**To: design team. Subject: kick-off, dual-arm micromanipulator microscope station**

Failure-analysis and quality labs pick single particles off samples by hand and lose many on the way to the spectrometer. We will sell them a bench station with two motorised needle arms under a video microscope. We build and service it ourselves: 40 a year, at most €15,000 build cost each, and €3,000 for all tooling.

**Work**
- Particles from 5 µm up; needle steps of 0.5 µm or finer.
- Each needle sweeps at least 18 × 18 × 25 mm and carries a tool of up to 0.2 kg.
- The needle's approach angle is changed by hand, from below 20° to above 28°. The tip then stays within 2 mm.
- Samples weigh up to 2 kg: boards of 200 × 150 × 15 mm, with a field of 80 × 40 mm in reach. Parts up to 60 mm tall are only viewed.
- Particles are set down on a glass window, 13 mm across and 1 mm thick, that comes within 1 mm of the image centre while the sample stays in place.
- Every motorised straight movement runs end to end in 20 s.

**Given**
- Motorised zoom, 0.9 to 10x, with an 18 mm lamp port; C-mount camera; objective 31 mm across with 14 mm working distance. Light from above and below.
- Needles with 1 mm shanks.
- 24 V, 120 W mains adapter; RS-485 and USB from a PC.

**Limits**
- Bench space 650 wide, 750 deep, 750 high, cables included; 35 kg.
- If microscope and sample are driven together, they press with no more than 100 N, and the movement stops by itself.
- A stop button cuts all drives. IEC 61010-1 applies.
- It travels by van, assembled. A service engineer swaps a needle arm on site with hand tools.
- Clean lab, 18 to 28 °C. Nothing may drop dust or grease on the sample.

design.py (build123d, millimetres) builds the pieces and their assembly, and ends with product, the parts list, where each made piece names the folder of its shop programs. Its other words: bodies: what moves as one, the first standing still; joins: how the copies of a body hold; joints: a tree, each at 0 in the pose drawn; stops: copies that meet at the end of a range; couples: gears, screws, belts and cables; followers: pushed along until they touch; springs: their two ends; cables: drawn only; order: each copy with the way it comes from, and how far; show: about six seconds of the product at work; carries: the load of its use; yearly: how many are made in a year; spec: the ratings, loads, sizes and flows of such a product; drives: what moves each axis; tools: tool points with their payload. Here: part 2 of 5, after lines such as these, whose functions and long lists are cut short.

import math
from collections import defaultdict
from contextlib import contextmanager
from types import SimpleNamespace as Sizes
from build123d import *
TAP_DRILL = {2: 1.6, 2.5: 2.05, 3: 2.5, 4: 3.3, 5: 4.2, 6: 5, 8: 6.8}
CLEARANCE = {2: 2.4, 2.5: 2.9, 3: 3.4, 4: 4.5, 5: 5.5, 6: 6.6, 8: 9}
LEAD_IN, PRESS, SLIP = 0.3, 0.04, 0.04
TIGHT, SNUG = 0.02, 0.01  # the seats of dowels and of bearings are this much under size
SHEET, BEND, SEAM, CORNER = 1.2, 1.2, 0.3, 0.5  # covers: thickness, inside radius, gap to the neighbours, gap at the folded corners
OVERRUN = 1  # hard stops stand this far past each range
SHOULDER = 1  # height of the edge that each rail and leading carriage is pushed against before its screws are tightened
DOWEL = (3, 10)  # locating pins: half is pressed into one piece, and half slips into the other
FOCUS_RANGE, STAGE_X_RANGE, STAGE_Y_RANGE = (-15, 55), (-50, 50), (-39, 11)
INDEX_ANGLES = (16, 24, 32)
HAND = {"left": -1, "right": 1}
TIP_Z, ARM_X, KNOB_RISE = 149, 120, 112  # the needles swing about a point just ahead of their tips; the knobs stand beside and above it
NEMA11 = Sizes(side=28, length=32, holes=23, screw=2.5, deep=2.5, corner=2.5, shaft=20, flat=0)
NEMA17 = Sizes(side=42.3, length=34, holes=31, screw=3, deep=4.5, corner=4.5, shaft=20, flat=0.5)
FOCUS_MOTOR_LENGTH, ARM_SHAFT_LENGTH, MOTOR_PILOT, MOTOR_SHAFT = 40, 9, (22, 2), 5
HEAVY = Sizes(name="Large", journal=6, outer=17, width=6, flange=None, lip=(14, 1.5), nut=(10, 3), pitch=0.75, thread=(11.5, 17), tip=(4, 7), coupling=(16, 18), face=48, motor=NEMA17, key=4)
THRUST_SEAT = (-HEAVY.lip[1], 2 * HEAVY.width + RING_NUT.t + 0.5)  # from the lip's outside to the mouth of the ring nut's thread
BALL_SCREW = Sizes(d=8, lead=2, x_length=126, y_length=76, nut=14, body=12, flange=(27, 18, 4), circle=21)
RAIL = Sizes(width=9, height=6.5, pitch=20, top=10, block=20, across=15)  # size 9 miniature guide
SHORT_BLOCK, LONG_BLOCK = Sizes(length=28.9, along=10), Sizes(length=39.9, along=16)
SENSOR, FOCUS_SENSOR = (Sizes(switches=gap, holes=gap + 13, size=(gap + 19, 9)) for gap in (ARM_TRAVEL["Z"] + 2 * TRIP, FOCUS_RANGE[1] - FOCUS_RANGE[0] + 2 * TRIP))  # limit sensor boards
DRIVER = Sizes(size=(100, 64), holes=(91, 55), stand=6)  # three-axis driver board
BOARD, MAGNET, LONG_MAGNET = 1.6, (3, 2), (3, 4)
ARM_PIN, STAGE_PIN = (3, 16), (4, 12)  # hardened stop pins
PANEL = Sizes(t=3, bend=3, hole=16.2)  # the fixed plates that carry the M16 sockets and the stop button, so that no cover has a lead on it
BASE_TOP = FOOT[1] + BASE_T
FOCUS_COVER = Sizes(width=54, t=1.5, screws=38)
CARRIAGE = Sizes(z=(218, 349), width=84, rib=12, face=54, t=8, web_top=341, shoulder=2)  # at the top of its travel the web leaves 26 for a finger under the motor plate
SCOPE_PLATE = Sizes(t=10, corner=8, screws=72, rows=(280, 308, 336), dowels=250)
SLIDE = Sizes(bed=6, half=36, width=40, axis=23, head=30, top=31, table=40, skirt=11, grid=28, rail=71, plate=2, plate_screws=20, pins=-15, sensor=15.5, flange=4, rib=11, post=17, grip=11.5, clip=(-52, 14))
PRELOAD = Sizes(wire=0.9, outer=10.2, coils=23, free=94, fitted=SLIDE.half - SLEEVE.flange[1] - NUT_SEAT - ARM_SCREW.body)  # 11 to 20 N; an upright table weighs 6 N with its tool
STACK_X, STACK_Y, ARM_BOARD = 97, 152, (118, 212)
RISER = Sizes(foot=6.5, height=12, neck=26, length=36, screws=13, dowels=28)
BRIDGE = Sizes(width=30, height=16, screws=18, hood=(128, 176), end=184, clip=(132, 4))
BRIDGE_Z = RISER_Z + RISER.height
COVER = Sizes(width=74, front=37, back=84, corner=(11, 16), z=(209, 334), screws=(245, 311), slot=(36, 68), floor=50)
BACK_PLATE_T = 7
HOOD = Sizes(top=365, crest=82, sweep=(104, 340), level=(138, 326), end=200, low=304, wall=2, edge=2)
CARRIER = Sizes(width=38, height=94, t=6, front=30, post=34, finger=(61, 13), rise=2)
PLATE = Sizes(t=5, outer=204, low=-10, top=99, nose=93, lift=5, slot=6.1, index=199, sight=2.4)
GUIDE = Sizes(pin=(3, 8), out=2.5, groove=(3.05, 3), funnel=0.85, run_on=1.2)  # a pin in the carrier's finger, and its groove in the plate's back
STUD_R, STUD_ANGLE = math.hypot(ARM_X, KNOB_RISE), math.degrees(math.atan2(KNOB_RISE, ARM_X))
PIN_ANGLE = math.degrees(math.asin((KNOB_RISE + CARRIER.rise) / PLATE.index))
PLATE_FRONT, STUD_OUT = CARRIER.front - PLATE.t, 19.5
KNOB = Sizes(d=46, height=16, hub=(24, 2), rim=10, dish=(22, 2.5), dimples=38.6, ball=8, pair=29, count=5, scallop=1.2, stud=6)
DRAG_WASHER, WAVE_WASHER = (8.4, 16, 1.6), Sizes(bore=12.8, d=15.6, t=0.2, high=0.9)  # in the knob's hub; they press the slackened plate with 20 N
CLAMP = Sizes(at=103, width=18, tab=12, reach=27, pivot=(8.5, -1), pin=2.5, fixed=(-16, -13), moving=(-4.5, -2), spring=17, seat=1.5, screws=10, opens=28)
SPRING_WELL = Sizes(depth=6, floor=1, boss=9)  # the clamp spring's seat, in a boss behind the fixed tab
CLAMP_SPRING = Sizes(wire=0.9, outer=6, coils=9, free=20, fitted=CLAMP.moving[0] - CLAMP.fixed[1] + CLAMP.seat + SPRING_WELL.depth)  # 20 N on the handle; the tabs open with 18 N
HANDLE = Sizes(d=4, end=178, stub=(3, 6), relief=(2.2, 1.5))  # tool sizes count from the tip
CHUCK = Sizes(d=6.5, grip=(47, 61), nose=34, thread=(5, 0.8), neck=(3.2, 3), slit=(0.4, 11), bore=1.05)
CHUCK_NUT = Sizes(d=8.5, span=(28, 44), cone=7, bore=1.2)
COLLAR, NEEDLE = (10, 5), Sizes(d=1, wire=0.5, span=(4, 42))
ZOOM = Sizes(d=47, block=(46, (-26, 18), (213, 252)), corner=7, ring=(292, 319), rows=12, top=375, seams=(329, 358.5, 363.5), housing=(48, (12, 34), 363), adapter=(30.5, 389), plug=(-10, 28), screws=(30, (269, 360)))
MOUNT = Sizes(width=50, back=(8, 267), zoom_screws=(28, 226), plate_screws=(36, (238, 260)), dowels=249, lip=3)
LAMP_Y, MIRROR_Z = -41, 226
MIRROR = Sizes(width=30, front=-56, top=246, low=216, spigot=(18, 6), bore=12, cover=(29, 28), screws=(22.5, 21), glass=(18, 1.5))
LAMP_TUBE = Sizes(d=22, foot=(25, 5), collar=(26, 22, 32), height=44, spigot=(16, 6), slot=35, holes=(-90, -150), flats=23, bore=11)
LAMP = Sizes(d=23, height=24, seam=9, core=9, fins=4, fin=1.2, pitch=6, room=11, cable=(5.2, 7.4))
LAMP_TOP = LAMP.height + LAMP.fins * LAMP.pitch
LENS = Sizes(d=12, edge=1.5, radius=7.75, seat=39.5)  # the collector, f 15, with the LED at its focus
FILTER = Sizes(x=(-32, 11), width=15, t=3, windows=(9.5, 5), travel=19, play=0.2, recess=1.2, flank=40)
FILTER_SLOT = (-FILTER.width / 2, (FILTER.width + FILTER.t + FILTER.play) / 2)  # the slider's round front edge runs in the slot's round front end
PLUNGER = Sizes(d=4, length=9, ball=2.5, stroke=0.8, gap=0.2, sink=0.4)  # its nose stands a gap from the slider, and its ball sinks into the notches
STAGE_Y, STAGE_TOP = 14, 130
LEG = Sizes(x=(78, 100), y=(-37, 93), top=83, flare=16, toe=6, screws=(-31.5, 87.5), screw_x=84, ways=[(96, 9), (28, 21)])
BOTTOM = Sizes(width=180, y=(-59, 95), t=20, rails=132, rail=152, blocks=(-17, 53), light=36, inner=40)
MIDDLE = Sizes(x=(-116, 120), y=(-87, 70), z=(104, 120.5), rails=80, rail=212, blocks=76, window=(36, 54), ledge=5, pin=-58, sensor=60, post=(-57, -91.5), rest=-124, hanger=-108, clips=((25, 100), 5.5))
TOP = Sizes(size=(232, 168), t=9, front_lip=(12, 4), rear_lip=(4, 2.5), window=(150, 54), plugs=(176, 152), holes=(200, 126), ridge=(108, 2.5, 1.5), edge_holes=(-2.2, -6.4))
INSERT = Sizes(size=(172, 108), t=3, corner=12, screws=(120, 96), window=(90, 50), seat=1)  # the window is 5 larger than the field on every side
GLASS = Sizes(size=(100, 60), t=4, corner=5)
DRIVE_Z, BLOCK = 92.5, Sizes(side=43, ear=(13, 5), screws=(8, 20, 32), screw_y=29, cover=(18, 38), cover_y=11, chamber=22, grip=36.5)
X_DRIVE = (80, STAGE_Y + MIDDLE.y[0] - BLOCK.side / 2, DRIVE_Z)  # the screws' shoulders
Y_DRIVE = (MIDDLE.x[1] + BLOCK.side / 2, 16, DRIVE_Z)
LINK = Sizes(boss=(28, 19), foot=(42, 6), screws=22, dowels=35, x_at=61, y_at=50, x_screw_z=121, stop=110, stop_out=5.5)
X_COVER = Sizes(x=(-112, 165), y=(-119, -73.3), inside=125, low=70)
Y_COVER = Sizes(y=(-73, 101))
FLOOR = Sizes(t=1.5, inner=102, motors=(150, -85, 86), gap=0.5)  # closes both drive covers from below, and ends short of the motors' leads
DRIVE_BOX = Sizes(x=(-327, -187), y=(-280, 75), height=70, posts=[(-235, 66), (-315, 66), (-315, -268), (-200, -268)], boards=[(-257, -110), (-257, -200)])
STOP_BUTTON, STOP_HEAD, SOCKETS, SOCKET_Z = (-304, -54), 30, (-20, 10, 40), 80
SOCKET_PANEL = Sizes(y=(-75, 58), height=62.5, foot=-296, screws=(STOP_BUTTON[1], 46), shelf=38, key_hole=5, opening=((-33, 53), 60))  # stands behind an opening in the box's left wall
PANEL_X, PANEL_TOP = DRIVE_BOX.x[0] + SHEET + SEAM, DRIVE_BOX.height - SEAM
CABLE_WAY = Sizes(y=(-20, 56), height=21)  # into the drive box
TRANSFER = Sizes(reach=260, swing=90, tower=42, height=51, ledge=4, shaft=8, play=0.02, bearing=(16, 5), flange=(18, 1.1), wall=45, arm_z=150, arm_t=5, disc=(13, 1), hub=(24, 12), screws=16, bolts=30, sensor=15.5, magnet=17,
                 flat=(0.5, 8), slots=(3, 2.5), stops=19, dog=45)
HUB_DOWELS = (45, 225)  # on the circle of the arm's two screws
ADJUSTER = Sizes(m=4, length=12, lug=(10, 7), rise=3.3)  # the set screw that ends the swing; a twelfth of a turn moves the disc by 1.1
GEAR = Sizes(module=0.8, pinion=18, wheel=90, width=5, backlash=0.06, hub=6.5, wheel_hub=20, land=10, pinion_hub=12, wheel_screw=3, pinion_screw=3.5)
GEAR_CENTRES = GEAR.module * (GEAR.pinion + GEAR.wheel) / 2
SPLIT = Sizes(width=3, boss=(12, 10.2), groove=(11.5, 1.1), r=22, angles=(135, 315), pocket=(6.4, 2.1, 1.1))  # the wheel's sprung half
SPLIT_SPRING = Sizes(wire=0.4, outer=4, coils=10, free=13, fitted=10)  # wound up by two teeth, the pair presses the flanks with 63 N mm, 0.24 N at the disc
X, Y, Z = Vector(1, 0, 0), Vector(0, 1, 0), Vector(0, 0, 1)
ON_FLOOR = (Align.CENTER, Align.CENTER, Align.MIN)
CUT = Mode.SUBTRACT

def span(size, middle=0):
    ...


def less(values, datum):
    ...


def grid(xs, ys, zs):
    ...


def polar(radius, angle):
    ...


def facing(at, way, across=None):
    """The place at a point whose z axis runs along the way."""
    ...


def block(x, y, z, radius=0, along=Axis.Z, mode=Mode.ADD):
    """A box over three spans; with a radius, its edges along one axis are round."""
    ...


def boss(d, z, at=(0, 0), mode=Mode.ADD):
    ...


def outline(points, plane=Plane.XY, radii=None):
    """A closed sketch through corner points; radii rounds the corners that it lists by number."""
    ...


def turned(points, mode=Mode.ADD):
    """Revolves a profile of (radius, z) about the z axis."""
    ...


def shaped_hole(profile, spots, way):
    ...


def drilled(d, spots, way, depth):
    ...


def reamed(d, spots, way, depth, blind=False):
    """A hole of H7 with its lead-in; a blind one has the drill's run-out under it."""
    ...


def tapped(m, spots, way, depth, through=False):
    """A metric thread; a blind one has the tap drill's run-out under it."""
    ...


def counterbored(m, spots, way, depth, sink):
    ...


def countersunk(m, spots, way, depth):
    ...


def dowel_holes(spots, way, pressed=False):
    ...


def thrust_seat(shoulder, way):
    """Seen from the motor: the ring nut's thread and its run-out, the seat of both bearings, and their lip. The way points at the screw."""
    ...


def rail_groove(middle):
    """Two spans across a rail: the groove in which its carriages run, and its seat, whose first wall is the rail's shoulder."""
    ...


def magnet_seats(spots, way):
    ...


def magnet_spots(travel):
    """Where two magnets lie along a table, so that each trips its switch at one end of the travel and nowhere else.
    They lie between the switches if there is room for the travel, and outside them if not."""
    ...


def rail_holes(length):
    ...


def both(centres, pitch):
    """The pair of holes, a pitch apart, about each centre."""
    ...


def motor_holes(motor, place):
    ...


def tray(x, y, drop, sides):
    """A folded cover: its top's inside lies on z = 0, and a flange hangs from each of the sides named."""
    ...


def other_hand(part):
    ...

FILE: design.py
def coil(spring):
    with BuildPart() as tube:
        boss(spring.outer, (0, spring.fitted))
        boss(spring.outer - 2 * spring.wire, (0, spring.fitted), mode=CUT)
    return tube.part


def make_preload_spring():
    return coil(PRELOAD)


def sensor_strip(sensor):
    with BuildPart() as board:
        block(*map(span, sensor.size), (0, BOARD))
        drilled(2.2, grid(span(sensor.holes), [0], [0]), Z, BOARD)
    return board.part


def make_sensor_board():
    return sensor_strip(SENSOR)


def make_focus_sensor_board():
    return sensor_strip(FOCUS_SENSOR)


def make_driver_board():
    with BuildPart() as board:
        block(*map(span, DRIVER.size), (0, BOARD))
        drilled(3.2, grid(*map(span, DRIVER.holes), [0]), Z, BOARD)
    return board.part


# ======== Arm: riser, bridge and covers
def make_riser():  # stands on the Y table and reaches up through the arm box
    r, offset = RISER, ARM_X - STACK_X
    with BuildPart() as riser:
        block((-SLIDE.width / 2, offset + r.neck / 2), span(r.length), (0, r.foot))
        block(span(r.neck, offset), span(r.length), (0, r.height))
        counterbored(3, grid([-SLIDE.grid / 2], span(SLIDE.grid), [r.foot]), -Z, r.foot, r.foot - 3)
        counterbored(3, grid([SLIDE.grid / 2], span(SLIDE.grid), [r.height]), -Z, r.height, r.height - 3)
        tapped(4, grid([offset], span(r.screws), [r.height]), -Z, r.height, through=True)
        reamed(DOWEL[0] + TIGHT, grid(span(SLIDE.grid), [0], [0]), Z, r.height)
        dowel_holes(grid([offset], span(r.dowels), [r.height]), -Z, pressed=True)
    return riser.part


def make_bridge():
    b, (front, rear) = BRIDGE, less((COVER.back, BRIDGE.end), STACK_Y)
    with BuildPart() as bridge:
        block(span(b.width), (front, rear), (0, b.height))
        block(span(b.width - 8), (front + 16, b.hood[0] - STACK_Y - 6), (3, b.height), 5.5, mode=CUT)
        counterbored(4, grid([0], span(RISER.screws), [b.height]), -Z, b.height, b.height - 6)
        dowel_holes(grid([0], span(RISER.dowels), [0]), Z)
        tapped(3, grid([0], less(b.hood, STACK_Y), [b.height]), -Z, 7)
        tapped(4, grid(span(b.screws), [front], [b.height / 2]), Y, 11)
        for hand in HAND.values():
            tapped(3, [(hand * b.width / 2, b.clip[0] - STACK_Y, b.clip[1])], -hand * X, 7)
    return bridge.part


KNOB_Z = TIP_Z + KNOB_RISE
BACK_PLATE_Y = COVER.back - BACK_PLATE_T


def make_back_plate():
    """Carries the Z slide and closes the front cover; counts z from the knob."""
    t, half = BACK_PLATE_T, COVER.width / 2 - SHEET
    with BuildPart() as plate:
        block(span(2 * half), (0, t), less(COVER.z, KNOB_Z))
        tapped(3, grid(span(SLIDE.grid), [0], span(SLIDE.grid)), Y, t, through=True)
        countersunk(4, grid(span(BRIDGE.screws), [0], [BRIDGE_Z + BRIDGE.height / 2 - KNOB_Z]), Y, t)
        tapped(2.5, grid(span(COVER.floor), [t / 2], [COVER.z[0] - KNOB_Z]), Z, 6)
        for hand in HAND.values():
            tapped(2.5, grid([hand * half], [t / 2], less(COVER.screws, KNOB_Z)), -hand * X, 6)
    return plate.part


def cover_plan(inset, back):
    """The arm covers seen from above, with y from their front face."""
    half, (across, along) = COVER.width / 2, COVER.corner
    slant = math.atan2(along, across)
    right = [(half - across - inset * math.tan(slant / 2), inset), (half - inset, along + inset * math.tan((math.pi / 2 - slant) / 2)), (half - inset, back)]
    return [(-x, y) for x, y in right[::-1]] + right


def make_front_cover():
    low, high = less(COVER.z, KNOB_Z)
    depth, bends = COVER.back - COVER.front, range(1, 5)
    with BuildPart() as cover:
        extrude(outline(cover_plan(0, depth), Plane.XY.offset(low), dict.fromkeys(bends, BEND + SHEET)), high - low, dir=Z)
        extrude(outline(cover_plan(SHEET, depth), Plane.XY.offset(low), dict.fromkeys(bends, BEND)), high - low, dir=Z, mode=CUT)
        block(span(COVER.slot[0]), (0, SHEET), span(COVER.slot[1]), 1, Axis.Y, CUT)  # the carrier's post travels here
        drilled(CLEARANCE[2.5], grid([-COVER.width / 2], [depth - BACK_PLATE_T / 2], less(COVER.screws, KNOB_Z)), X, COVER.width)
    return cover.part


def make_cover_floor():  # closes the front cover from below, so that nothing drops from the Z slide onto a sample
    depth = COVER.back - COVER.front
    with BuildPart() as floor:
        extrude(outline(cover_plan(0, depth), radii=dict.fromkeys(range(1, 5), BEND + SHEET)), FLOOR.t, dir=Z)
        drilled(CLEARANCE[2.5], grid(span(COVER.floor), [depth - BACK_PLATE_T / 2], [0]), Z, FLOOR.t)
    return floor.part


def hood_body(inset):
    """The hood's outside, or with an inset its room; y counts from the front face and z from the front cover's top."""
    h, seam = HOOD, COVER.z[1] + SEAM
    crest, sweep, level, end = less((h.crest, h.sweep[0], h.level[0], h.end), COVER.front)
    top, swept, flat, low = less((h.top, h.sweep[1], h.level[1], h.low), seam)
    with BuildPart() as body:
        extrude(outline(cover_plan(inset, end - inset), Plane.XY.offset(low)), top - inset - low, dir=Z)
        if not inset:
            chamfer(body.edges().group_by(Axis.Z)[-1], h.edge)
        with BuildSketch(Plane.YZ):
            with BuildLine():
                curve = ThreePointArc((crest - inset, top), (sweep - inset, swept - inset), (level, flat - inset))
                Polyline(curve @ 1, (end, flat - inset), (end, top), curve @ 0)
            make_face()
        extrude(amount=COVER.width, both=True, mode=CUT)
    return body.part


def make_hood():
    seam = COVER.z[1] + SEAM
    bridge, flat = less((BRIDGE_Z + BRIDGE.height, HOOD.level[1]), seam)
    spots = less(BRIDGE.hood, COVER.front)
    with BuildPart() as room:
        add(hood_body(HOOD.wall))
        for y in spots:  # screw bosses, from the bridge up into the roof
            boss(10, (bridge, HOOD.top - seam), (0, y), CUT)
    with BuildPart() as hood:
        add(hood_body(0))
        add(room.part, mode=CUT)
        block(span(COVER.width), (0, COVER.back + SEAM - COVER.front), (HOOD.low - seam, 0), mode=CUT)
        counterbored(3, grid([0], spots, [flat + 8]), -Z, flat + 8 - bridge, flat + 5 - bridge)
    return hood.part


# ======== Tool angle joint; x runs outward, y up, z toward the operator
def arc_band(centre, radius, width, angles, z):
    """Cuts a groove with round ends along an arc."""
    with BuildSketch(Plane.XY.offset(z[0])) as groove:
        SlotArc(Edge.make_circle(radius, Plane((*centre, 0)), min(angles), max(angles)), width)
    extrude(groove.sketch, z[1] - z[0], dir=Z, mode=CUT)


def notch(start, angle, length, width, z):
    with BuildSketch(Plane.XY.offset(z[0])) as slot:
        with Locations(Vector(start) + Vector(polar(length / 2, angle))):
            SlotCenterToCenter(length, width, rotation=angle)
    extrude(slot.sketch, z[1] - z[0], dir=Z, mode=CUT)


INDEX_AT = Vector(polar(PLATE.index, PIN_ANGLE))  # the guide pin, seen from the needle's tip
GUIDE_PIN_AT = INDEX_AT - Vector(ARM_X, KNOB_RISE)  # and from the stud


def make_right_carrier():
    """Rides on the Z table and bears the angle plate on its face, z = 0; its stud and the pin in its finger guide the plate."""
    c, depth = CARRIER, BACK_PLATE_Y - SLIDE.top - CARRIER.front
    with BuildPart() as carrier:
        boss(c.height, (-c.t, 0))
        block(span(c.width), span(c.height), (-c.t, 0), mode=Mode.INTERSECT)
        block((0, c.finger[0]), span(c.finger[1], c.rise), (-c.t, 0), c.finger[1] / 2 - 0.5)
        fillet([e for e in carrier.edges().filter_by(Axis.Z) if abs(e.center().X - c.width / 2) < 0.01 and abs(e.center().Y) < c.finger[1]], 3.5)
        block(span(c.post), span(c.post), (-depth, -c.t), 3)
        notch((c.finger[0] - 9, c.rise), 0, 12, 2, (-0.6, 0))  # index line
        reamed(GUIDE.pin[0] - TIGHT, [GUIDE_PIN_AT], -Z, c.t)
        counterbored(3, grid(span(SLIDE.grid), span(SLIDE.grid), [0]), -Z, depth, 4)
        dowel_holes(grid(span(SLIDE.grid), [0], [-depth]), Z)
        tapped(KNOB.stud, [(0, 0, 0)], -Z, 12)
    return carrier.part


def make_left_carrier():
    return other_hand(make_right_carrier())


def guide_groove():
    """The guide pin never leaves it: an arc for the lifted plate, and a notch with a funnelled mouth at each tool angle."""
    width, depth = GUIDE.groove
    lifted = INDEX_AT - Vector(polar(PLATE.lift, STUD_ANGLE))
    middle = math.degrees(math.atan2(lifted.Y, lifted.X))
    arc_band((0, 0), lifted.length, width, (middle - INDEX_ANGLES[0] + GUIDE.run_on, middle - INDEX_ANGLES[-1] - GUIDE.run_on), (0, depth))
    reach = width + GUIDE.funnel
    for angle in INDEX_ANGLES:
        mouth = Vector(polar(lifted.length, middle - angle))
        notch(mouth, STUD_ANGLE - angle, PLATE.lift, width, (0, depth))
        funnel = outline([(0, -reach), (reach, 0), (0, reach)], Plane(mouth, polar(1, STUD_ANGLE - angle), Z))
        extrude(funnel, depth, dir=Z, mode=CUT)


def make_right_angle_plate():
    """Its origin is the needle's tip, which it swings about; the handle runs along x."""
    p = PLATE
    notches = [STUD_ANGLE - angle for angle in INDEX_ANGLES]
    with BuildPart() as plate:
        with BuildSketch() as shape:
            with BuildLine():
                rim = RadiusArc((math.sqrt(p.outer ** 2 - p.low ** 2), p.low), (math.sqrt(p.outer ** 2 - p.top ** 2), p.top), -p.outer)
                Polyline(rim @ 1, (124, p.top), (102, 8), (p.nose, 8), (p.nose, p.low), rim @ 0)
            make_face()
            for corner, radius in ((rim @ 0, 28), (rim @ 1, 32), ((124, p.top, 0), 22), ((102, 8, 0), 4), ((p.nose, 8, 0), 3), ((p.nose, p.low, 0), 3)):
                fillet(shape.vertices().sort_by_distance(corner)[0], radius)
        extrude(amount=p.t)
        with BuildSketch() as window:
            with BuildLine():
                corners = [(124, 69), (110, 9), (164, 9), (164, 15)]
                sweep = ThreePointArc(corners[-1], (150, 24), (141, 36))
                Polyline(sweep @ 1, *corners)
            make_face()
            for corner in corners:
                fillet(window.vertices().sort_by_distance((*corner, 0))[0], 2.6)
        extrude(amount=p.t, mode=CUT)
        arc_band((0, 0), STUD_R - p.lift, p.slot, notches, (0, p.t))
        for angle in notches:
            notch(polar(STUD_R - p.lift + 1, angle), angle, p.lift - 1, KNOB.stud + 0.05, (0, p.t))
        guide_groove()
        drilled(p.sight, [(*polar(p.index, PIN_ANGLE - angle), p.t) for angle in INDEX_ANGLES], -Z, p.t)  # the pin shows in the hole of the angle that is set
        countersunk(3, grid(span(CLAMP.screws, CLAMP.at), [0], [0]), Z, p.t)
    return plate.part


def make_left_angle_plate():
    return other_hand(make_right_angle_plate())


def knob_dimples():
    """Centres of the balls that leave five pairs of dimples round the knob's shoulder."""
    return [(*polar(KNOB.dimples / 2, 360 / KNOB.count * k + turn), KNOB.height + 0.5) for k in range(KNOB.count) for turn in span(KNOB.pair)]


def knob_scallops():
    return [polar(KNOB.d / 2 + KNOB.ball / 2 - KNOB.scallop, 360 / KNOB.count * (k + 0.5)) for k in range(KNOB.count)]


DISH_R = (KNOB.dish[0] ** 2 / 4 + KNOB.dish[1] ** 2) / (2 * KNOB.dish[1])
KNOB_RECESS = (DRAG_WASHER[1] + 0.2, DRAG_WASHER[2] + WAVE_WASHER.high)  # the hub's rim clamps the plate before the wave washer is flat


def knob_blank():
    k = KNOB
    with BuildPart() as blank:
        turned([(0, 0), (k.hub[0] / 2, 0), (k.hub[0] / 2, k.hub[1]), (k.d / 2 - 0.5, k.hub[1]), (k.d / 2, k.hub[1] + 0.5), (k.d / 2, k.height), (0, k.height)])
        fillet(blank.edges().group_by(Axis.Z)[-1], k.height - k.rim)
    return blank.part


def make_knob():
    k = KNOB
    with BuildPart() as knob:
        add(knob_blank())
        with Locations(Pos(0, 0, k.height - k.dish[1] + DISH_R)):
            Sphere(DISH_R, mode=CUT)
        with Locations(*knob_dimples()):
            Sphere(k.ball / 2, mode=CUT)
        for at in knob_scallops():
            boss(k.ball, (0, k.height), at, CUT)
        tapped(k.stud, [(0, 0, k.height)], -Z, k.height, through=True)
        reamed(KNOB_RECESS[0], [(0, 0, 0)], Z, KNOB_RECESS[1])
    return knob.part


def make_clamp_body():
    """Its origin lies on the handle's axis, which runs along x in the corner between the seat and the lip."""
    c, r = CLAMP, HANDLE.d / 2
    with BuildPart() as body:
        extrude(outline([(-8, -PLATE_FRONT), (6, -PLATE_FRONT), (6, c.fixed[0]), (13, c.fixed[0]), (13, 0.5), (11, 2.5), (3, 2.5), (3, -r), (-r, -r), (-r, 1.5), (-5, 1.5), (-8, -1.5)], Plane.YZ), c.width / 2, both=True)
        block(span(c.tab), (3, c.reach), (c.fixed[1], 3), 2.2, mode=CUT)
        block(span(c.tab), (3, c.reach), (-r, 3), mode=CUT)
        block(span(c.tab), (6, c.reach), c.fixed, 4)
        boss(SPRING_WELL.boss, (c.fixed[1] - SPRING_WELL.depth - SPRING_WELL.floor, c.fixed[0]), (0, c.spring))
        drilled(CLAMP_SPRING.outer + 0.4, [(0, c.spring, c.fixed[1])], -Z, SPRING_WELL.depth)
        reamed(c.pin - TIGHT, [(c.width / 2, *c.pivot)], -X, c.width)
        tapped(3, grid(span(c.screws), [0], [-PLATE_FRONT]), Z, 7)
    return body.part


def make_clamp_lever():
    c, r = CLAMP, HANDLE.d / 2
    touch, along = Vector(polar(r, 60)), Vector(polar(1, -30))  # the jaw presses the handle into its corner
    jaw = [(p.X, p.Y) for p in (touch + along * 2.5, touch - along * 1.5)]
    with BuildPart() as lever:
        corners = [*jaw, (jaw[1][0], 4), (5, 4.5), (10, 3), (16, c.moving[1]), (c.reach, c.moving[1]), (c.reach, c.moving[0]), (7, c.moving[0])]
        extrude(outline(corners, Plane.YZ, {4: 4, 5: 5, 8: 2}), c.tab / 2 - 0.2, both=True)
        block(span(c.tab - 0.4), (-10, c.reach), span(20), 4, mode=Mode.INTERSECT)
        drilled(CLAMP_SPRING.outer + 0.4, [(0, c.spring, c.moving[0])], Z, c.seat)
        reamed(c.pin + 0.05, [(c.tab / 2 - 0.2, *c.pivot)], -X, c.tab)
    return lever.part


def make_clamp_spring():
    return coil(CLAMP_SPRING)


# ======== Tool; z runs from the needle's tip along the handle
def make_handle():
    r, stub, start = HANDLE.d / 2, HANDLE.stub[0] / 2, -HANDLE.stub[1]
    end = HANDLE.end - CHUCK.grip[1]
    with BuildPart() as handle:
        turned([(0, start), (stub - LEAD_IN, start), (stub, start + LEAD_IN), (stub, -HANDLE.relief[1]), (HANDLE.relief[0] / 2, -HANDLE.relief[1]), (HANDLE.relief[0] / 2, 0),
                (r, 0), (r, end - 0.4), (r - 0.4, end), (0, end)])
    return handle.part


CHUCK_THREAD = CHUCK.neck[1] + (CHUCK.thread[0] - CHUCK.neck[0]) / 2


def chuck_blank():
    r, nose, neck, (front, rear) = CHUCK.d / 2, CHUCK.thread[0] / 2, CHUCK.neck[0] / 2, less(CHUCK.grip, CHUCK.nose)
    with BuildPart() as chuck:
        turned([(0, 0), (0.9, 0), (neck, neck - 0.9), (neck, CHUCK.neck[1]), (nose, CHUCK_THREAD), (nose, front), (r - 0.4, front), (r, front + 0.4), (r, rear - 0.6), (r - 0.6, rear), (0, rear)])
    return chuck.part


def make_chuck():
    """A knurled grip with a slit nose, which the nut's cone closes on the needle."""
    with BuildPart() as chuck:
        add(chuck_blank())
        drilled(CHUCK.bore, [(0, 0, 0)], Z, NEEDLE.span[1] - CHUCK.nose)
        block(span(CHUCK.slit[0]), span(CHUCK.d), (0, CHUCK.slit[1]), mode=CUT)
        tapped(HANDLE.stub[0], [(0, 0, CHUCK.grip[1] - CHUCK.nose)], -Z, HANDLE.stub[1] + 1)
    return chuck.part


def chuck_nut_blank():
    r, length = CHUCK_NUT.d / 2, CHUCK_NUT.span[1] - CHUCK_NUT.span[0]
    with BuildPart() as nut:
        turned([(0, 0), (1.5, 0), (3, CHUCK_NUT.cone - 1), (3, CHUCK_NUT.cone), (r - 0.6, CHUCK_NUT.cone), (r, CHUCK_NUT.cone + 0.6), (r, length - 0.6), (r - 0.6, length), (0, length)])
    return nut.part


def make_chuck_nut():
    """Slackened, it lets the needle's shank through, butt first."""
    length, seat, m = CHUCK_NUT.span[1] - CHUCK_NUT.span[0], CHUCK.nose - CHUCK_NUT.span[0], CHUCK.thread[0]
    core, nose = TAP_DRILL[m] / 2, CHUCK_NUT.bore / 2
    with BuildPart() as nut:
        add(chuck_nut_blank())
        turned([(0, 0), (nose, 0), (nose, seat + nose - 0.9), (core, seat + core - 0.9), (core, seat + 2.6), (m / 2, seat + 2.6), (m / 2, length), (0, length)], CUT)
    return nut.part


def make_collar():
    r, length = COLLAR[0] / 2, COLLAR[1]
    with BuildPart() as collar:
        turned([(0, 0), (r - LEAD_IN, 0), (r, LEAD_IN), (r, length - LEAD_IN), (r - LEAD_IN, length), (0, length)])
        reamed(HANDLE.d + 0.05, [(0, 0, length)], -Z, length)
        tapped(2.5, [(r, 0, length / 2)], -X, r, through=True)
    return collar.part


# ======== Microscope mount and coaxial lamp
SCOPE_FACE = CARRIAGE.face - SCOPE_PLATE.t


def make_zoom_mount():
    zoom_width, (_, zoom_back), (low, high) = ZOOM.block
    depth = SCOPE_FACE - zoom_back
    with BuildPart() as mount:
        block(span(MOUNT.width), (-depth, 0), (0, high - low))
        block(span(MOUNT.width), (-MOUNT.back[0], 0), (0, MOUNT.back[1] - low))
        block((zoom_width / 2, MOUNT.width / 2), (-depth - MOUNT.lip, -depth), (0, high - low))  # the zoom lies against this lip, which sets it upright
        dowel_holes(grid(span(MOUNT.plate_screws[0]), [0], [MOUNT.dowels - low]), -Y, pressed=True)
        counterbored(4, grid(span(MOUNT.zoom_screws[0]), [0], [MOUNT.zoom_screws[1] - low]), -Y, depth, depth - 8)
        for z, reach in zip(less(MOUNT.plate_screws[1], low), (10, MOUNT.back[0])):
            tapped(4, grid(span(MOUNT.plate_screws[0]), [0], [z]), -Y, reach, through=reach == MOUNT.back[0])
    return mount.part


MIRROR_FACE = Plane(origin=(0, -1.5, -1.5), x_dir=X, z_dir=(0, -1, -1))  # the slope; it lies a glass's thickness behind the point where the beam turns


def make_mirror_housing():
    """Its origin is the point where the lamp's beam turns toward the zoom."""
    m = MIRROR
    front, back = less((m.front, ZOOM.block[1][0]), LAMP_Y)
    low, top = less((m.low, m.top), MIRROR_Z)
    slope = 2 * MIRROR_FACE.origin.Y
    with BuildPart() as housing:
        extrude(outline([(back, low), (back, top), (front, top), (front, slope - front), (slope - low, low)], Plane.YZ), m.width / 2, both=True)
        with Locations(facing((0, back, 0), Y)):
            Cylinder((m.spigot[0] - SLIP) / 2, m.spigot[1], align=ON_FLOOR)
        chamfer(housing.edges().group_by(Axis.Y)[-1], LEAD_IN)
        drilled(m.bore, [(0, back + m.spigot[1], 0)], -Y, back + m.spigot[1] + m.bore / 2 + 1)
        drilled(m.bore, [(0, 0, top)], -Z, top + m.bore / 2 + 1)
        reamed(LAMP_TUBE.spigot[0], [(0, 0, top)], -Z, LAMP_TUBE.spigot[1] + 2)
        drilled(m.glass[0] + 1, [MIRROR_FACE.origin], -MIRROR_FACE.z_dir, m.glass[1] + 0.5)
        tapped(2, mirror_screws(), -MIRROR_FACE.z_dir, 4.5)
        tapped(3, [(m.width / 2, 0, top - LAMP_TUBE.spigot[1] / 2)], -X, m.width / 2 - 5, through=True)
    return housing.part


MIRROR_COVER = MIRROR_FACE.location * Pos(0, 3.5, 0)


def mirror_screws(height=0):
    return [(MIRROR_COVER * Pos(spot)).position for spot in grid(*map(span, MIRROR.screws), [height])]


def make_mirror_cover():
    with BuildPart() as cover:
        block(*map(span, MIRROR.cover), (0, FOCUS_COVER.t), 1)
        countersunk(2, grid(*map(span, MIRROR.screws), [FOCUS_COVER.t]), -Z, FOCUS_COVER.t)
    return cover.part


def lamp_tube_blank():
    t = LAMP_TUBE
    spigot, r, foot, collar, end = (t.spigot[0] - SLIP) / 2, t.d / 2, t.foot[0] / 2, t.collar[0] / 2, t.height + t.spigot[1]
    with BuildPart() as tube:
        turned([(0, -t.spigot[1]), (spigot - LEAD_IN, -t.spigot[1]), (spigot, LEAD_IN - t.spigot[1]), (spigot, 0), (foot, 0), (foot, t.foot[1]), (r, t.foot[1]), (r, t.collar[1]), (collar, t.collar[1]),
                (collar, t.collar[2]), (r, t.collar[2]), (r, t.height), (spigot, t.height), (spigot, end - LEAD_IN), (spigot - LEAD_IN, end), (0, end)])
    return tube.part


def make_lamp_tube():
    t = LAMP_TUBE
    with BuildPart() as tube:
        add(lamp_tube_blank())
        drilled(t.bore, [(0, 0, -t.spigot[1])], Z, t.height + 2 * t.spigot[1])
        drilled(LENS.d + 0.1, [(0, 0, LENS.seat)], Z, t.height + t.spigot[1] - LENS.seat)
        for hand in HAND.values():  # flats for a spanner
            block(span(t.foot[0]), (hand * t.flats / 2, hand * t.foot[0]), (0, t.foot[1]), mode=CUT)
        block(span(t.d), FILTER_SLOT, span(FILTER.t + FILTER.play, t.slot), FILTER.t / 2, Axis.X, CUT)
        tapped(PLUNGER.d, [(0, t.d / 2, t.slot)], -Y, (t.d - t.bore) / 2 + 0.5, through=True)
        for angle in t.holes:  # holes for a pin spanner
            drilled(2.2, [(*polar(t.collar[0] / 2, angle), sum(t.collar[1:]) / 2)], -Vector(polar(1, angle)), 3)
    return tube.part


def lamp_housing_blank():
    with BuildPart() as blank:
        boss(LAMP.d, (0, LAMP.height))
        boss(LAMP.core, (0, LAMP_TOP))
        for k in range(1, LAMP.fins + 1):
            boss(LAMP.d, (LAMP.height + k * LAMP.pitch - LAMP.fin, LAMP.height + k * LAMP.pitch))
        turned([(LAMP.d / 2 - 0.4, LAMP.seam), (LAMP.d, LAMP.seam), (LAMP.d, LAMP.seam + 1), (LAMP.d / 2 - 0.4, LAMP.seam + 1)], CUT)
    return blank.part


def make_lamp_housing():
    with BuildPart() as housing:
        add(lamp_housing_blank())
        reamed(LAMP_TUBE.spigot[0], [(0, 0, 0)], Z, LAMP.room)
        drilled(LAMP.cable[0], [(0, -LAMP.cable[1], LAMP_TOP)], -Z, LAMP_TOP - LAMP.room + 1)
        tapped(3, [(LAMP.d / 2, 0, LAMP_TUBE.spigot[1] / 2)], -X, 5, through=True)
    return housing.part


def make_filter_slider():
    """The plunger presses its round front edge into the end of the slot, which guides it.
    The plunger's nose lies in a recess of its rear edge, whose ends are the stops; the ball clicks into a notch at each window."""
    f, half, ball = FILTER, FILTER.width / 2, PLUNGER.ball / 2
    edge, stop, flank = half - f.recess, PLUNGER.d / 2 + f.play, math.radians(f.flank)
    depth = ball / math.cos(flank) - ball + PLUNGER.sink
    mouth = depth / math.tan(flank)
    with BuildPart() as slider:
        with BuildSketch(Plane.YZ.offset(f.x[0])):
            with Locations((f.t / 2, f.t / 2)):
                SlotOverall(f.width + f.t, f.t)
        extrude(amount=f.x[1] - f.x[0])
        block(f.x, span(f.width), (0, f.t), 1.5, mode=Mode.INTERSECT)
        block((-f.travel - stop, stop), (edge, f.width), (0, f.t), 0.55, mode=CUT)
        for x, d in zip((0, -f.travel), f.windows):
            boss(d, (0, f.t), (x, 0), CUT)
            extrude(outline([(x - mouth, edge), (x, edge - depth), (x + mouth, edge)], radii={1: 0.55}), f.t, dir=Z, mode=CUT)
    return slider.part


# ======== Sample stage
def make_stage_leg():
    """Counts x from its outer face and y from its middle."""
    inner, height, length = LEG.x[0] - LEG.x[1], LEG.top - BASE_TOP, LEG.y[1] - LEG.y[0]
    holes = [LEG.screw_x - LEG.x[1]], less(LEG.screws, sum(LEG.y) / 2)
    with BuildPart() as leg:
        corners = [(inner, 0), (LEG.flare + 4, 0), (LEG.flare + 4, LEG.toe), (0, LEG.toe), (0, height), (inner, height)]
        extrude(outline(corners, Plane.XZ, {3: LEG.flare}), length / 2, both=True)
        for width, high in LEG.ways:
            block((inner, LEG.flare + 4), span(width), (0, high), mode=CUT)
        tapped(5, grid(*holes, [0]), Z, 11)
        tapped(5, grid(*holes, [height]), -Z, 11)
    return leg.part


BOTTOM_TOP = LEG.top + BOTTOM.t
Y_SEAT, X_SEAT = MIDDLE.z[0] + SHOULDER - RAIL.top, STAGE_TOP - TOP.t - RAIL.top
SENSOR_SINK, KEY_HOLE = 4.5, 4.5  # a hole in the plate above is driven over each screw of a sensor board in turn
Y_RAIL_AT, Y_LINK_AT, X_LINK_AT = sum(BOTTOM.y) / 2, Y_DRIVE[1] - LINK.y_at, X_DRIVE[0] - LINK.x_at
Y_CARRIAGE_SCREWS = both(span(BOTTOM.rails), RAIL.across), both(BOTTOM.blocks, SHORT_BLOCK.along)
BLOCK_BOTTOM = DRIVE_Z - BLOCK.side / 2


def make_bottom_plate():
    b, seat = BOTTOM, Y_SEAT - LEG.top
    with BuildPart() as plate:
        block(span(b.width), b.y, (0, b.t))
        for x in span(b.rails):
            for across, floor in zip(rail_groove(x), (seat + SHOULDER, seat)):
                block(across, b.y, (floor, b.t), mode=CUT)
        boss(b.light, (0, b.t), mode=CUT)
        block((b.inner - 13, b.inner + 6), (-SENSOR.size[0] / 2 - 3, b.y[1] + 10), (b.t - SENSOR_SINK, b.t), 3.5, mode=CUT)  # the sensor board is drawn out to the rear
        tapped(2, grid([b.inner], span(SENSOR.holes), [b.t - SENSOR_SINK]), -Z, 5)
        drilled(7, [(b.inner - 9, 0, b.t - SENSOR_SINK)], -Z, b.t - SENSOR_SINK)
        tapped(3, grid(span(b.rails), less(rail_holes(b.rail), -Y_RAIL_AT), [seat]), -Z, 7)
        counterbored(5, grid(span(2 * LEG.screw_x), LEG.screws, [b.t]), -Z, b.t, b.t - 8)
        tapped(3, grid([b.width / 2], span(LINK.screws, Y_LINK_AT), [DRIVE_Z - LEG.top]), -X, 7)
        dowel_holes(grid([b.width / 2], span(LINK.dowels, Y_LINK_AT), [DRIVE_Z - LEG.top]), -X, pressed=True)
    return plate.part


def stop_slot(travel, pin=0):
    """The slot in a moving plate for a stop pin that stands still."""
    return span(travel[1] - travel[0] + 2 * OVERRUN + STAGE_PIN[0], pin - sum(travel) / 2)

def make_middle_plate():
    """Counts y from the stage's middle and z from its own underside."""
    m = MIDDLE
    t, seat = m.z[1] - m.z[0], X_SEAT - m.z[0]
    with BuildPart() as plate:
        block(m.x, m.y, (0, t))
        block(span(12, m.post[0]), (m.rest - 4.5, m.y[0] + 8), (0, m.ledge), 3)  # carries two posts of the cover, and one of its floor
        fillet([e for e in plate.edges().filter_by(Axis.Z) if abs(e.center().Y - m.y[0]) < 0.01 and abs(e.center().X - m.post[0]) < 7], 3.5)
        block(m.x, (m.y[0], m.y[0] + 16), (t - 4, t), mode=CUT)  # under the top plate's lip
        block((m.post[0] - 12, m.x[1] + 20), (m.y[0] - 20, m.y[0] + 14), (m.ledge, t), 5.5, mode=CUT)  # the drives' ears lie on these ledges
        block((m.x[1] - BLOCK.ear[0] - 1, m.x[1] + 20), (-2.5, 52), (m.ledge, t), 5.5, mode=CUT)
        block(m.x, (m.y[0] + 10, m.y[0] + 21), (t - 5, t), mode=CUT)
        along = -m.rail / 2 - 5, m.x[1] + 10
        for y in span(m.rails):
            for across, floor in zip(rail_groove(y), (seat + SHOULDER, seat)):
                block(along, across, (floor, t), 3.5, mode=CUT)
        block(along, span(RAIL.block + 2 * TOP.ridge[1] + 1.5, -m.rails / 2), (t - TOP.ridge[2] - 0.5, t), 3.5, mode=CUT)  # clears the top plate's ridge
        for x, play in zip(span(BOTTOM.rails), (1, 0)):  # the Y carriages' seats; the right one's outer wall is their shoulder
            block((x - RAIL.block / 2 - 1, x + RAIL.block / 2 + play), (BOTTOM.blocks[0] - SHORT_BLOCK.length / 2 - 5, m.y[1] + 10), (0, SHOULDER), 3.5, mode=CUT)
        block((m.x[0], m.x[0] + 1), m.y, (0, 1.2), mode=CUT)  # the step along its left edge
        block(*map(span, m.window), (0, t), 9, mode=CUT)
        block(span(SENSOR.size[0] + 6), (m.sensor - 6, m.y[1] + 10), (t - SENSOR_SINK, t), 3.5, mode=CUT)
        tapped(2, grid(span(SENSOR.holes), [m.sensor], [t - SENSOR_SINK]), -Z, 5)
        tapped(3, grid(rail_holes(m.rail), span(m.rails), [seat]), -Z, seat, through=True)
        counterbored(3, grid(*Y_CARRIAGE_SCREWS, [t]), -Z, t, t - SHOULDER - 3.5)
        ears = [(X_DRIVE[0] + at, X_DRIVE[1] + BLOCK.screw_y) for at in BLOCK.screws] + [(Y_DRIVE[0] - BLOCK.screw_y, Y_DRIVE[1] + at) for at in BLOCK.screws]
        tapped(3, [(x, y - STAGE_Y, m.ledge) for x, y in ears] + grid([m.post[0]], (m.post[1], m.hanger, m.rest), [m.ledge]), -Z, m.ledge, through=True)
        drilled(KEY_HOLE, [(BOTTOM.inner, 0, t)], -Z, t)
        reamed(STAGE_PIN[0] - TIGHT, [(0, m.pin, t)], -Z, t)
        block(span(5, LINK.stop), stop_slot(STAGE_Y_RANGE, Y_LINK_AT - STAGE_Y), (0, 4), 2.2, mode=CUT)  # the stop lies beside the screw, so a stall hardly loads the guides
        tapped(3, grid(m.clips[0], [m.y[1]], [m.clips[1]]), -Y, 7)
        magnet_seats(grid([BOTTOM.inner], magnet_spots(STAGE_Y_RANGE[1] - STAGE_Y_RANGE[0]), [0]), Z)
        tapped(2.5, grid([m.x[0]], [12.4 * k - 57 for k in range(8)], [4]), X, 3)  # a row of holes for accessories
    return plate.part


def make_top_plate():
    """Counts y from the stage's middle; its top lies on z = 0."""
    p, (x, y) = TOP, map(span, TOP.size)
    with BuildPart() as plate:
        block(x, y, (-p.t, 0))
        block(x, (y[0], y[0] + p.front_lip[0]), (-p.t - p.front_lip[1], 0))
        block(x, (y[1] - p.rear_lip[0], y[1]), (-p.t - p.rear_lip[1], 0))
        shoulder = -(MIDDLE.rails + RAIL.block) / 2
        block(span(p.ridge[0]), (shoulder - p.ridge[1], shoulder), (-p.t - p.ridge[2], -p.t))  # the front carriages' shoulder
        block(*(span(size + 0.6) for size in INSERT.size), (-INSERT.t, 0), INSERT.corner - 6, mode=CUT)  # its corners leave room for a fingernail
        block(*map(span, p.window), (-p.t, 0), 9, mode=CUT)
        floor = p.t - INSERT.t
        counterbored(3, grid(both(span(MIDDLE.blocks), SHORT_BLOCK.along), both(span(MIDDLE.rails), RAIL.across), [-INSERT.t]), -Z, floor, floor - 2.5)
        tapped(3, grid(*map(span, INSERT.screws), [-INSERT.t]), -Z, floor, through=True)
        tapped(4, grid(*map(span, p.plugs), [0]), -Z, 5.5)
        tapped(3, grid(span(p.holes[0]), (*span(p.holes[1]), 0), [0]) + grid([0], span(p.holes[1]), [0]), -Z, 5)  # for sample clips
        block(stop_slot(STAGE_X_RANGE), span(5, MIDDLE.pin), (-p.t, 4 - p.t), 2.2, mode=CUT)
        magnet_seats(grid(magnet_spots(STAGE_X_RANGE[1] - STAGE_X_RANGE[0]), [MIDDLE.sensor], [-p.t]), Z)
        drilled(KEY_HOLE, [(SENSOR.holes / 2, MIDDLE.sensor, 0)], -Z, p.t)
        tapped(3, grid(span(LINK.screws, X_LINK_AT), [y[0]], [LINK.x_screw_z - STAGE_TOP]), Y, 7)
        dowel_holes(grid(span(LINK.dowels, X_LINK_AT), [y[0]], [LINK.x_screw_z - STAGE_TOP]), Y, pressed=True)
        drilled(2.2, grid([x[0]], [0], p.edge_holes), X, 4)
    return plate.part


def make_stage_insert():
    i = INSERT
    with BuildPart() as insert:
        block(*map(span, i.size), (0, i.t), i.corner)
        block(*(span(size + 0.6) for size in GLASS.size), (i.t - i.seat, i.t), GLASS.corner - 2, mode=CUT)
        block(*map(span, i.window), (0, i.t), GLASS.corner, mode=CUT)
        countersunk(3, grid(*map(span, i.screws), [i.t]), -Z, i.t)
    return insert.part


def make_bearing_block():  # x counts from the screw's shoulder
    b, (start, wall) = BLOCK, THRUST_SEAT
    half = b.side / 2
    with BuildPart() as housing:
        block((start, HEAVY.face), span(b.side), span(b.side))
        block((start, b.screws[-1] + 6), (half, half + b.ear[0]), (half - b.ear[1], half))
        block((wall + 0.5, HEAVY.face - 5), span(b.chamber - 6), (0, half), 3.5, mode=CUT)  # reaches the coupling's set screws
        reamed(MOTOR_PILOT[0] + 0.1, [(HEAVY.face, 0, 0)], -X, HEAVY.face - wall)
        thrust_seat((0, 0, 0), -X)
        counterbored(3, motor_holes(NEMA17, facing((start, 0, 0), X, Y)), X, HEAVY.face - start, HEAVY.face - start - b.grip)
        countersunk(3, grid(b.screws, [b.screw_y], [half]), -Z, b.ear[1])
        tapped(3, grid(b.cover, span(2 * b.cover_y), [half]), -Z, 7)
        tapped(3, grid(b.cover, [0], [-half]), Z, 7.5)
    return housing.part


def ball_nut_holes(z):
    return [(*polar(BALL_SCREW.circle / 2, angle), z) for angle in (30, 150, 210, 330)]


def nut_seat():
    """The bore and the four threads for a ball nut, in a link whose face lies on z = 0."""
    reamed(BALL_SCREW.nut, [(0, 0, 0)], Z, BALL_SCREW.body)
    tapped(3, ball_nut_holes(0), Z, BALL_SCREW.body, through=True)


def make_x_link():  # x runs toward the top plate, y up, z along the screw
    reach, rise, t = STAGE_Y - TOP.size[1] / 2 - X_DRIVE[1], LINK.x_screw_z - DRIVE_Z, BALL_SCREW.body
    (wide, high), (length, foot) = LINK.boss, LINK.foot
    with BuildPart() as link:
        corners = [(-wide / 2, -high / 2), (wide / 2, -high / 2), (wide / 2, rise - 9), (reach, rise - 9), (reach, rise + 3), (0, rise + 3), (-wide / 2, high / 2)]
        extrude(outline(corners, radii={2: 6.5}), t, dir=Z)
        block((reach - foot, reach), (rise - 4, rise + 3), span(length, t / 2))
        nut_seat()
        drilled(CLEARANCE[3], grid([reach - foot], [rise], span(LINK.screws, t / 2)), X, foot)
        dowel_holes(grid([reach], [rise], span(LINK.dowels, t / 2)), -X)
    return link.part


def make_y_link():  # x runs toward the bottom plate, y up, z along the screw
    reach, t = Y_DRIVE[0] - BOTTOM.width / 2, BALL_SCREW.body
    (wide, high), (length, foot) = LINK.boss, LINK.foot
    with BuildPart() as link:
        block((-wide / 2, reach), span(high), (0, t))
        block((reach - foot, reach), span(high), span(length, t / 2))
        nut_seat()
        drilled(CLEARANCE[3], grid([reach - foot], [0], span(LINK.screws, t / 2)), X, foot)
        dowel_holes(grid([reach], [0], span(LINK.dowels, t / 2)), -X)
        reamed(STAGE_PIN[0] - TIGHT, [(Y_DRIVE[0] - LINK.stop, high / 2, t / 2)], -Y, STAGE_PIN[1] - LINK.stop_out, blind=True)
    return link.part


X_COVER_POSTS = [(MIDDLE.post[0], MIDDLE.post[1] + STAGE_Y), (X_DRIVE[0] + BLOCK.cover[1], X_DRIVE[1] + BLOCK.cover_y)]
X_COVER_RESTS = [(MIDDLE.post[0], MIDDLE.rest + STAGE_Y), (X_DRIVE[0] + BLOCK.cover[1], X_DRIVE[1] - BLOCK.cover_y)]  # they bear a hand that leans on its front edge


def make_x_drive_cover():
    with BuildPart() as cover:
        tray(X_COVER.x, less(X_COVER.y, X_DRIVE[1]), X_COVER.inside - X_COVER.low, ["-x", "+x", "-y"])
        drilled(CLEARANCE[3], [(x, y - X_DRIVE[1], 0) for x, y in X_COVER_POSTS], Z, SHEET)
    return cover.part


def make_y_drive_cover():
    with BuildPart() as cover:
        tray(less((MIDDLE.x[1] + SEAM, X_COVER.x[1]), Y_DRIVE[0]), less(Y_COVER.y, Y_DRIVE[1]), DRIVE_Z + BLOCK.side / 2 - X_COVER.low, ["+x", "+y"])
        drilled(CLEARANCE[3], grid(span(2 * BLOCK.cover_y), BLOCK.cover, [0]), Z, SHEET)
    return cover.part


FLOOR_HANGER = (MIDDLE.post[0], MIDDLE.hanger + STAGE_Y)
FLOOR_SCREWS = [FLOOR_HANGER, *[(X_DRIVE[0] + at, X_DRIVE[1]) for at in BLOCK.cover], *[(Y_DRIVE[0], Y_DRIVE[1] + at) for at in BLOCK.cover[::-1]]]  # the last also holds a clip


def make_drive_floor():  # keeps fingers from the ball screws
    inset, (x_end, y_start, y_end) = SHEET + FLOOR.gap, FLOOR.motors
    left, right, front, rear = X_COVER.x[0] + inset, X_COVER.x[1] - inset, X_COVER.y[0] + inset, X_COVER.y[1]
    corners = [(left, front), (x_end, front), (x_end, y_start), (right, y_start), (right, y_end), (FLOOR.inner, y_end), (FLOOR.inner, rear), (left, rear)]
    with BuildPart() as floor:
        extrude(outline(corners, radii=dict.fromkeys(range(len(corners)), 3)), FLOOR.t, dir=Z)
        drilled(CLEARANCE[3], [(*at, 0) for at in FLOOR_SCREWS], Z, FLOOR.t)
    return floor.part


# ======== Drive box and transfer arm; x and y count from the transfer shaft
def make_drive_box():
    box, x = DRIVE_BOX, less(DRIVE_BOX.x, -TRANSFER.reach)
    with BuildPart() as cover:
        tray(x, box.y, box.height - SEAM, ["-x", "+x", "-y", "+y"])
        drilled(CLEARANCE[3], [(px + TRANSFER.reach, py, 0) for px, py in box.posts], Z, SHEET)
        drilled(TRANSFER.shaft + 3, [(0, 0, 0)], Z, SHEET)
        drilled(STOP_HEAD + 2, [(STOP_BUTTON[0] + TRANSFER.reach, STOP_BUTTON[1], 0)], Z, SHEET)  # it lifts off over the stop button
        block((x[0], x[0] + SHEET), SOCKET_PANEL.opening[0], (-box.height - 10, SOCKET_PANEL.opening[1] - box.height), 4, Axis.X, CUT)  # and over the sockets
        block((x[1] - SHEET, x[1]), CABLE_WAY.y, (-box.height - 10, CABLE_WAY.height - box.height), 4, Axis.X, CUT)  # cable outlet
    return cover.part


DOG_WIDTH = 2 * math.degrees(math.asin(STAGE_PIN[0] / 2 / TRANSFER.stops))
WHEEL_DOG = polar(TRANSFER.stops, TRANSFER.dog)  # a pin under the wheel; the motor presses it on the adjuster, which sets the disc on the optical axis
PARK_STOP = polar(TRANSFER.stops, TRANSFER.dog - DOG_WIDTH - OVERRUN)
ADJUSTER_TIP = Vector(*polar(TRANSFER.stops, TRANSFER.dog + TRANSFER.swing), TRANSFER.height + ADJUSTER.rise) - STAGE_PIN[0] / 2 * X
HUB_DOWEL_SPOTS = [polar(TRANSFER.screws / 2, angle) for angle in HUB_DOWELS]


def make_socket_panel():
    """A channel that stands on the base: the sockets lie in its web, the stop button on its shelf. Counts x from the web's outer face."""
    p, t, outer = SOCKET_PANEL, PANEL.t, PANEL.t + PANEL.bend
    foot, button = less((p.foot, STOP_BUTTON[0]), PANEL_X)
    reach, shelf = button + p.shelf / 2, span(p.shelf, STOP_BUTTON[1])
    section = [(foot, 0), (0, 0), (0, PANEL_TOP), (reach, PANEL_TOP), (reach, PANEL_TOP - t), (t, PANEL_TOP - t), (t, t), (foot, t)]
    with BuildPart() as panel:
        extrude(outline(section, Plane.XZ.offset(-p.y[0]), {1: outer, 2: outer, 5: PANEL.bend, 6: PANEL.bend}), p.y[1] - p.y[0], dir=Y)
        for y in ((p.y[0], shelf[0]), (shelf[1], p.y[1])):
            block((0, reach), y, (p.height, PANEL_TOP), mode=CUT)
        drilled(PANEL.hole, grid([0], SOCKETS, [SOCKET_Z - BASE_TOP]), X, t)
        drilled(p.key_hole, [(0, ADJUSTER_TIP.Y, ADJUSTER_TIP.Z)], X, t)  # a key reaches the transfer's adjuster with the box shut
        drilled(PANEL.hole, [(button, STOP_BUTTON[1], PANEL_TOP)], -Z, t)
        drilled(CLEARANCE[3], grid([button], p.screws, [0]), Z, t)
    return panel.part


def make_transfer_block():
    t, ledge, (lug, lug_high) = TRANSFER, span(SENSOR.size[0] + 2), ADJUSTER.lug
    with BuildPart() as tower:
        block(span(t.tower), span(t.tower), (0, t.height))
        block(ledge, (-t.tower / 2, GEAR_CENTRES + NEMA11.side / 2 + 2), (t.height - t.ledge, t.height))
        block((ledge[0], ledge[0] + lug), span(lug, ADJUSTER_TIP.Y), (t.height, t.height + lug_high))
        tapped(ADJUSTER.m, [(ledge[0], ADJUSTER_TIP.Y, ADJUSTER_TIP.Z)], X, lug, through=True)
        drilled(t.flange[0] + 2, [(0, 0, 0)], Z, t.height - t.wall)
        reamed(t.bearing[0] - SNUG, [(0, 0, t.height)], -Z, t.wall)
        reamed(MOTOR_PILOT[0] + 0.1, [(0, GEAR_CENTRES, t.height)], -Z, t.ledge)
        drilled(CLEARANCE[2.5], motor_holes(NEMA11, Pos(0, GEAR_CENTRES, t.height)), -Z, t.ledge)
        tapped(2, grid(span(SENSOR.holes), [-t.sensor], [t.height]), -Z, t.ledge, through=True)
        tapped(5, grid(span(t.bolts), [0], [0]), Z, 11)
        dowel_holes(grid([0], span(t.bolts), [0]), Z, pressed=True)
        reamed(STAGE_PIN[0] - TIGHT, [(*PARK_STOP, t.height)], -Z, STAGE_PIN[1] / 2, blind=True)
    return tower.part


SHAFT_FOOT = BASE_TOP + TRANSFER.height - TRANSFER.wall - TRANSFER.flange[1]
WHEEL_Z = BASE_TOP + TRANSFER.height + TRANSFER.flange[1] + GEAR.hub
SHAFT_FLAT = (TRANSFER.shaft - TRANSFER.play) / 2 - TRANSFER.flat[0]
SHAFT_FLATS = less((WHEEL_Z - GEAR.wheel_screw + 1, TRANSFER.arm_z - TRANSFER.hub[1] / 2), SHAFT_FOOT)  # in one plane, so they clock the arm to the wheel's stops and magnet


def transfer_shaft_blank():
    r, top = (TRANSFER.shaft - TRANSFER.play) / 2, TRANSFER.arm_z - SHAFT_FOOT - 0.5
    with BuildPart() as shaft:
        turned([(0, -3), (5, -3), (5, 0), (r, 0), (r, top - 0.5), (r - 0.5, top), (0, top)])
    return shaft.part


def make_transfer_shaft():  # its head lies under the lower bearing
    with BuildPart() as shaft:
        add(transfer_shaft_blank())
        for z in SHAFT_FLATS:
            block((SHAFT_FLAT, TRANSFER.shaft), span(TRANSFER.shaft), span(TRANSFER.flat[1], z), mode=CUT)
    return shaft.part


def gear_outline(teeth):
    """Involute teeth of 20 degrees, the first one on +x."""
    m, pressure = GEAR.module, math.radians(20)
    pitch = m * teeth / 2
    base, root, tip = pitch * math.cos(pressure), pitch - 1.25 * m, pitch + m
    involute = lambda a: math.tan(a) - a
    half = lambda r: math.degrees((math.pi * m / 2 - GEAR.backlash) / (2 * pitch) + involute(pressure) - involute(math.acos(min(base / r, 1))))
    start = max(base, root)
    with BuildSketch() as gear:
        with BuildLine():
            for k in range(teeth):
                at = 360 / teeth * k
                for way in (-1, 1):
                    ThreePointArc(*(polar(r, at + way * half(r)) for r in (start, (start + tip) / 2, tip)))
                    if start > root:
                        Line(*(polar(r, at + way * half(start)) for r in (root, start)))
                Line(polar(tip, at - half(tip)), polar(tip, at + half(tip)))
                Line(polar(root, at + half(start)), polar(root, at + 360 / teeth - half(start)))
        make_face()
    return gear.sketch


WHEEL_MAGNET = (-TRANSFER.magnet, -TRANSFER.magnet, 0)  # it trips each switch a few degrees before the end of the swing; the rest is counted


WHEEL_TIP = GEAR.module * (GEAR.wheel + 2)
SPLIT_TURN = math.degrees(2 * GEAR.backlash / (GEAR.module * GEAR.wheel / 2))  # the springs turn the split wheel through the whole backlash


def spring_pockets(way, z, turn=0):
    """Each holds half a spring's depth. One end bears the spring; the other leaves room for its free length."""
    width, _, corner = SPLIT.pocket
    bears, free = SPLIT_SPRING.fitted / 2, SPLIT_SPRING.free
    with BuildPart() as pocket:
        block(span(width, SPLIT.r), (way * bears, way * (bears - free)), z, corner)
    for angle in SPLIT.angles:
        add(Rot(0, 0, angle + turn) * pocket.part, mode=CUT)


def transfer_wheel_blank():
    land, hub, tip, (boss_d, top), (groove, wide) = GEAR.land / 2, GEAR.wheel_hub / 2, WHEEL_TIP / 2, SPLIT.boss, SPLIT.groove
    r, clip = (boss_d - SLIP) / 2, GEAR.width + SPLIT.width
    with BuildPart() as blank:  # its land bears on the bearing's inner ring
        turned([(0, -GEAR.hub), (land, -GEAR.hub), (land, 1 - GEAR.hub), (hub, 1 - GEAR.hub), (hub, 0), (tip, 0), (tip, GEAR.width), (r, GEAR.width),
                (r, clip), (groove / 2, clip), (groove / 2, clip + wide), (r, clip + wide), (r, top - LEAD_IN), (r - LEAD_IN, top), (0, top)])
    return blank.part


def cut_teeth(z):
    with BuildSketch(Plane.XY.offset(z[0])) as gaps:
        Circle(WHEEL_TIP / 2 + 1)
        add(gear_outline(GEAR.wheel), mode=CUT)
    extrude(gaps.sketch, z[1] - z[0], dir=Z, mode=CUT)


def make_transfer_wheel():
    with BuildPart() as wheel:
        add(transfer_wheel_blank())
        cut_teeth((0, GEAR.width))
        reamed(TRANSFER.shaft, [(0, 0, -GEAR.hub)], Z, GEAR.hub + SPLIT.boss[1])
        tapped(3, [(GEAR.wheel_hub / 2, 0, -GEAR.wheel_screw)], -X, GEAR.wheel_hub / 2, through=True)
        magnet_seats([WHEEL_MAGNET], Z)
        reamed(STAGE_PIN[0] - TIGHT, [(*WHEEL_DOG, 0)], Z, GEAR.width)
        spring_pockets(-1, (GEAR.width - SPLIT.pocket[1], GEAR.width))
    return wheel.part


def split_wheel_blank():
    with BuildPart() as blank:
        boss(WHEEL_TIP, (0, SPLIT.width))
        reamed(SPLIT.boss[0], [(0, 0, 0)], Z, SPLIT.width)
        spring_pockets(1, (0, SPLIT.pocket[1]), -SPLIT_TURN)
    return blank.part


def make_split_wheel():  # lies on the wheel, and is sprung against the pinion's other flanks, so the mesh has no play
    with BuildPart() as wheel:
        add(split_wheel_blank())
        cut_teeth((0, SPLIT.width))
    return wheel.part


def make_split_spring():
    return coil(SPLIT_SPRING)


def make_transfer_pinion():
    with BuildPart() as pinion:
        extrude(gear_outline(GEAR.pinion), GEAR.width + SPLIT.width, dir=Z)
        boss(GEAR.pinion_hub, (-GEAR.hub, 0))
        reamed(MOTOR_SHAFT + 0.02, [(0, 0, -GEAR.hub)], Z, GEAR.hub + GEAR.width + SPLIT.width)
        tapped(3, [(GEAR.pinion_hub / 2, 0, -GEAR.pinion_screw)], -X, GEAR.pinion_hub / 2, through=True)
    return pinion.part


def make_transfer_hub():
    d, height = TRANSFER.hub
    with BuildPart() as hub:
        turned([(0, 0), (d / 2 - 0.5, 0), (d / 2, 0.5), (d / 2, height), (0, height)])
        reamed(TRANSFER.shaft, [(0, 0, 0)], Z, height)
        tapped(3, grid([0], span(TRANSFER.screws), [height]), -Z, 7)
        dowel_holes([(*at, height) for at in HUB_DOWEL_SPOTS], -Z)
        tapped(3, [(d / 2, 0, height / 2)], -X, d / 2, through=True)
    return hub.part


def make_transfer_arm():  # parked over the drive box
    t = TRANSFER
    with BuildPart() as arm:
        extrude(outline([(-13, 14), (-13, -20), (-9, -t.reach - 9), (9, -t.reach - 9), (13, -20), (13, 14)], radii={0: 8, 2: 8, 3: 8, 5: 8}), t.arm_t, dir=Z)
        drilled(CLEARANCE[3], grid([0], span(t.screws), [0]), Z, t.arm_t)
        reamed(DOWEL[0] - TIGHT, [(*at, t.arm_t) for at in HUB_DOWEL_SPOTS], -Z, t.arm_t)
        counter = t.disc[0] + 0.1
        shaped_hole([(counter / 2, 0), (counter / 2, t.disc[1]), (5.25, t.disc[1]), (5.25, t.arm_t)], [(0, -t.reach, t.arm_t)], -Z)
        block(span(2 * counter), span(t.slots[0], -t.reach), (t.arm_t - t.slots[1], t.arm_t), mode=CUT)  # tweezers take the disc by its rim here
    return arm.part
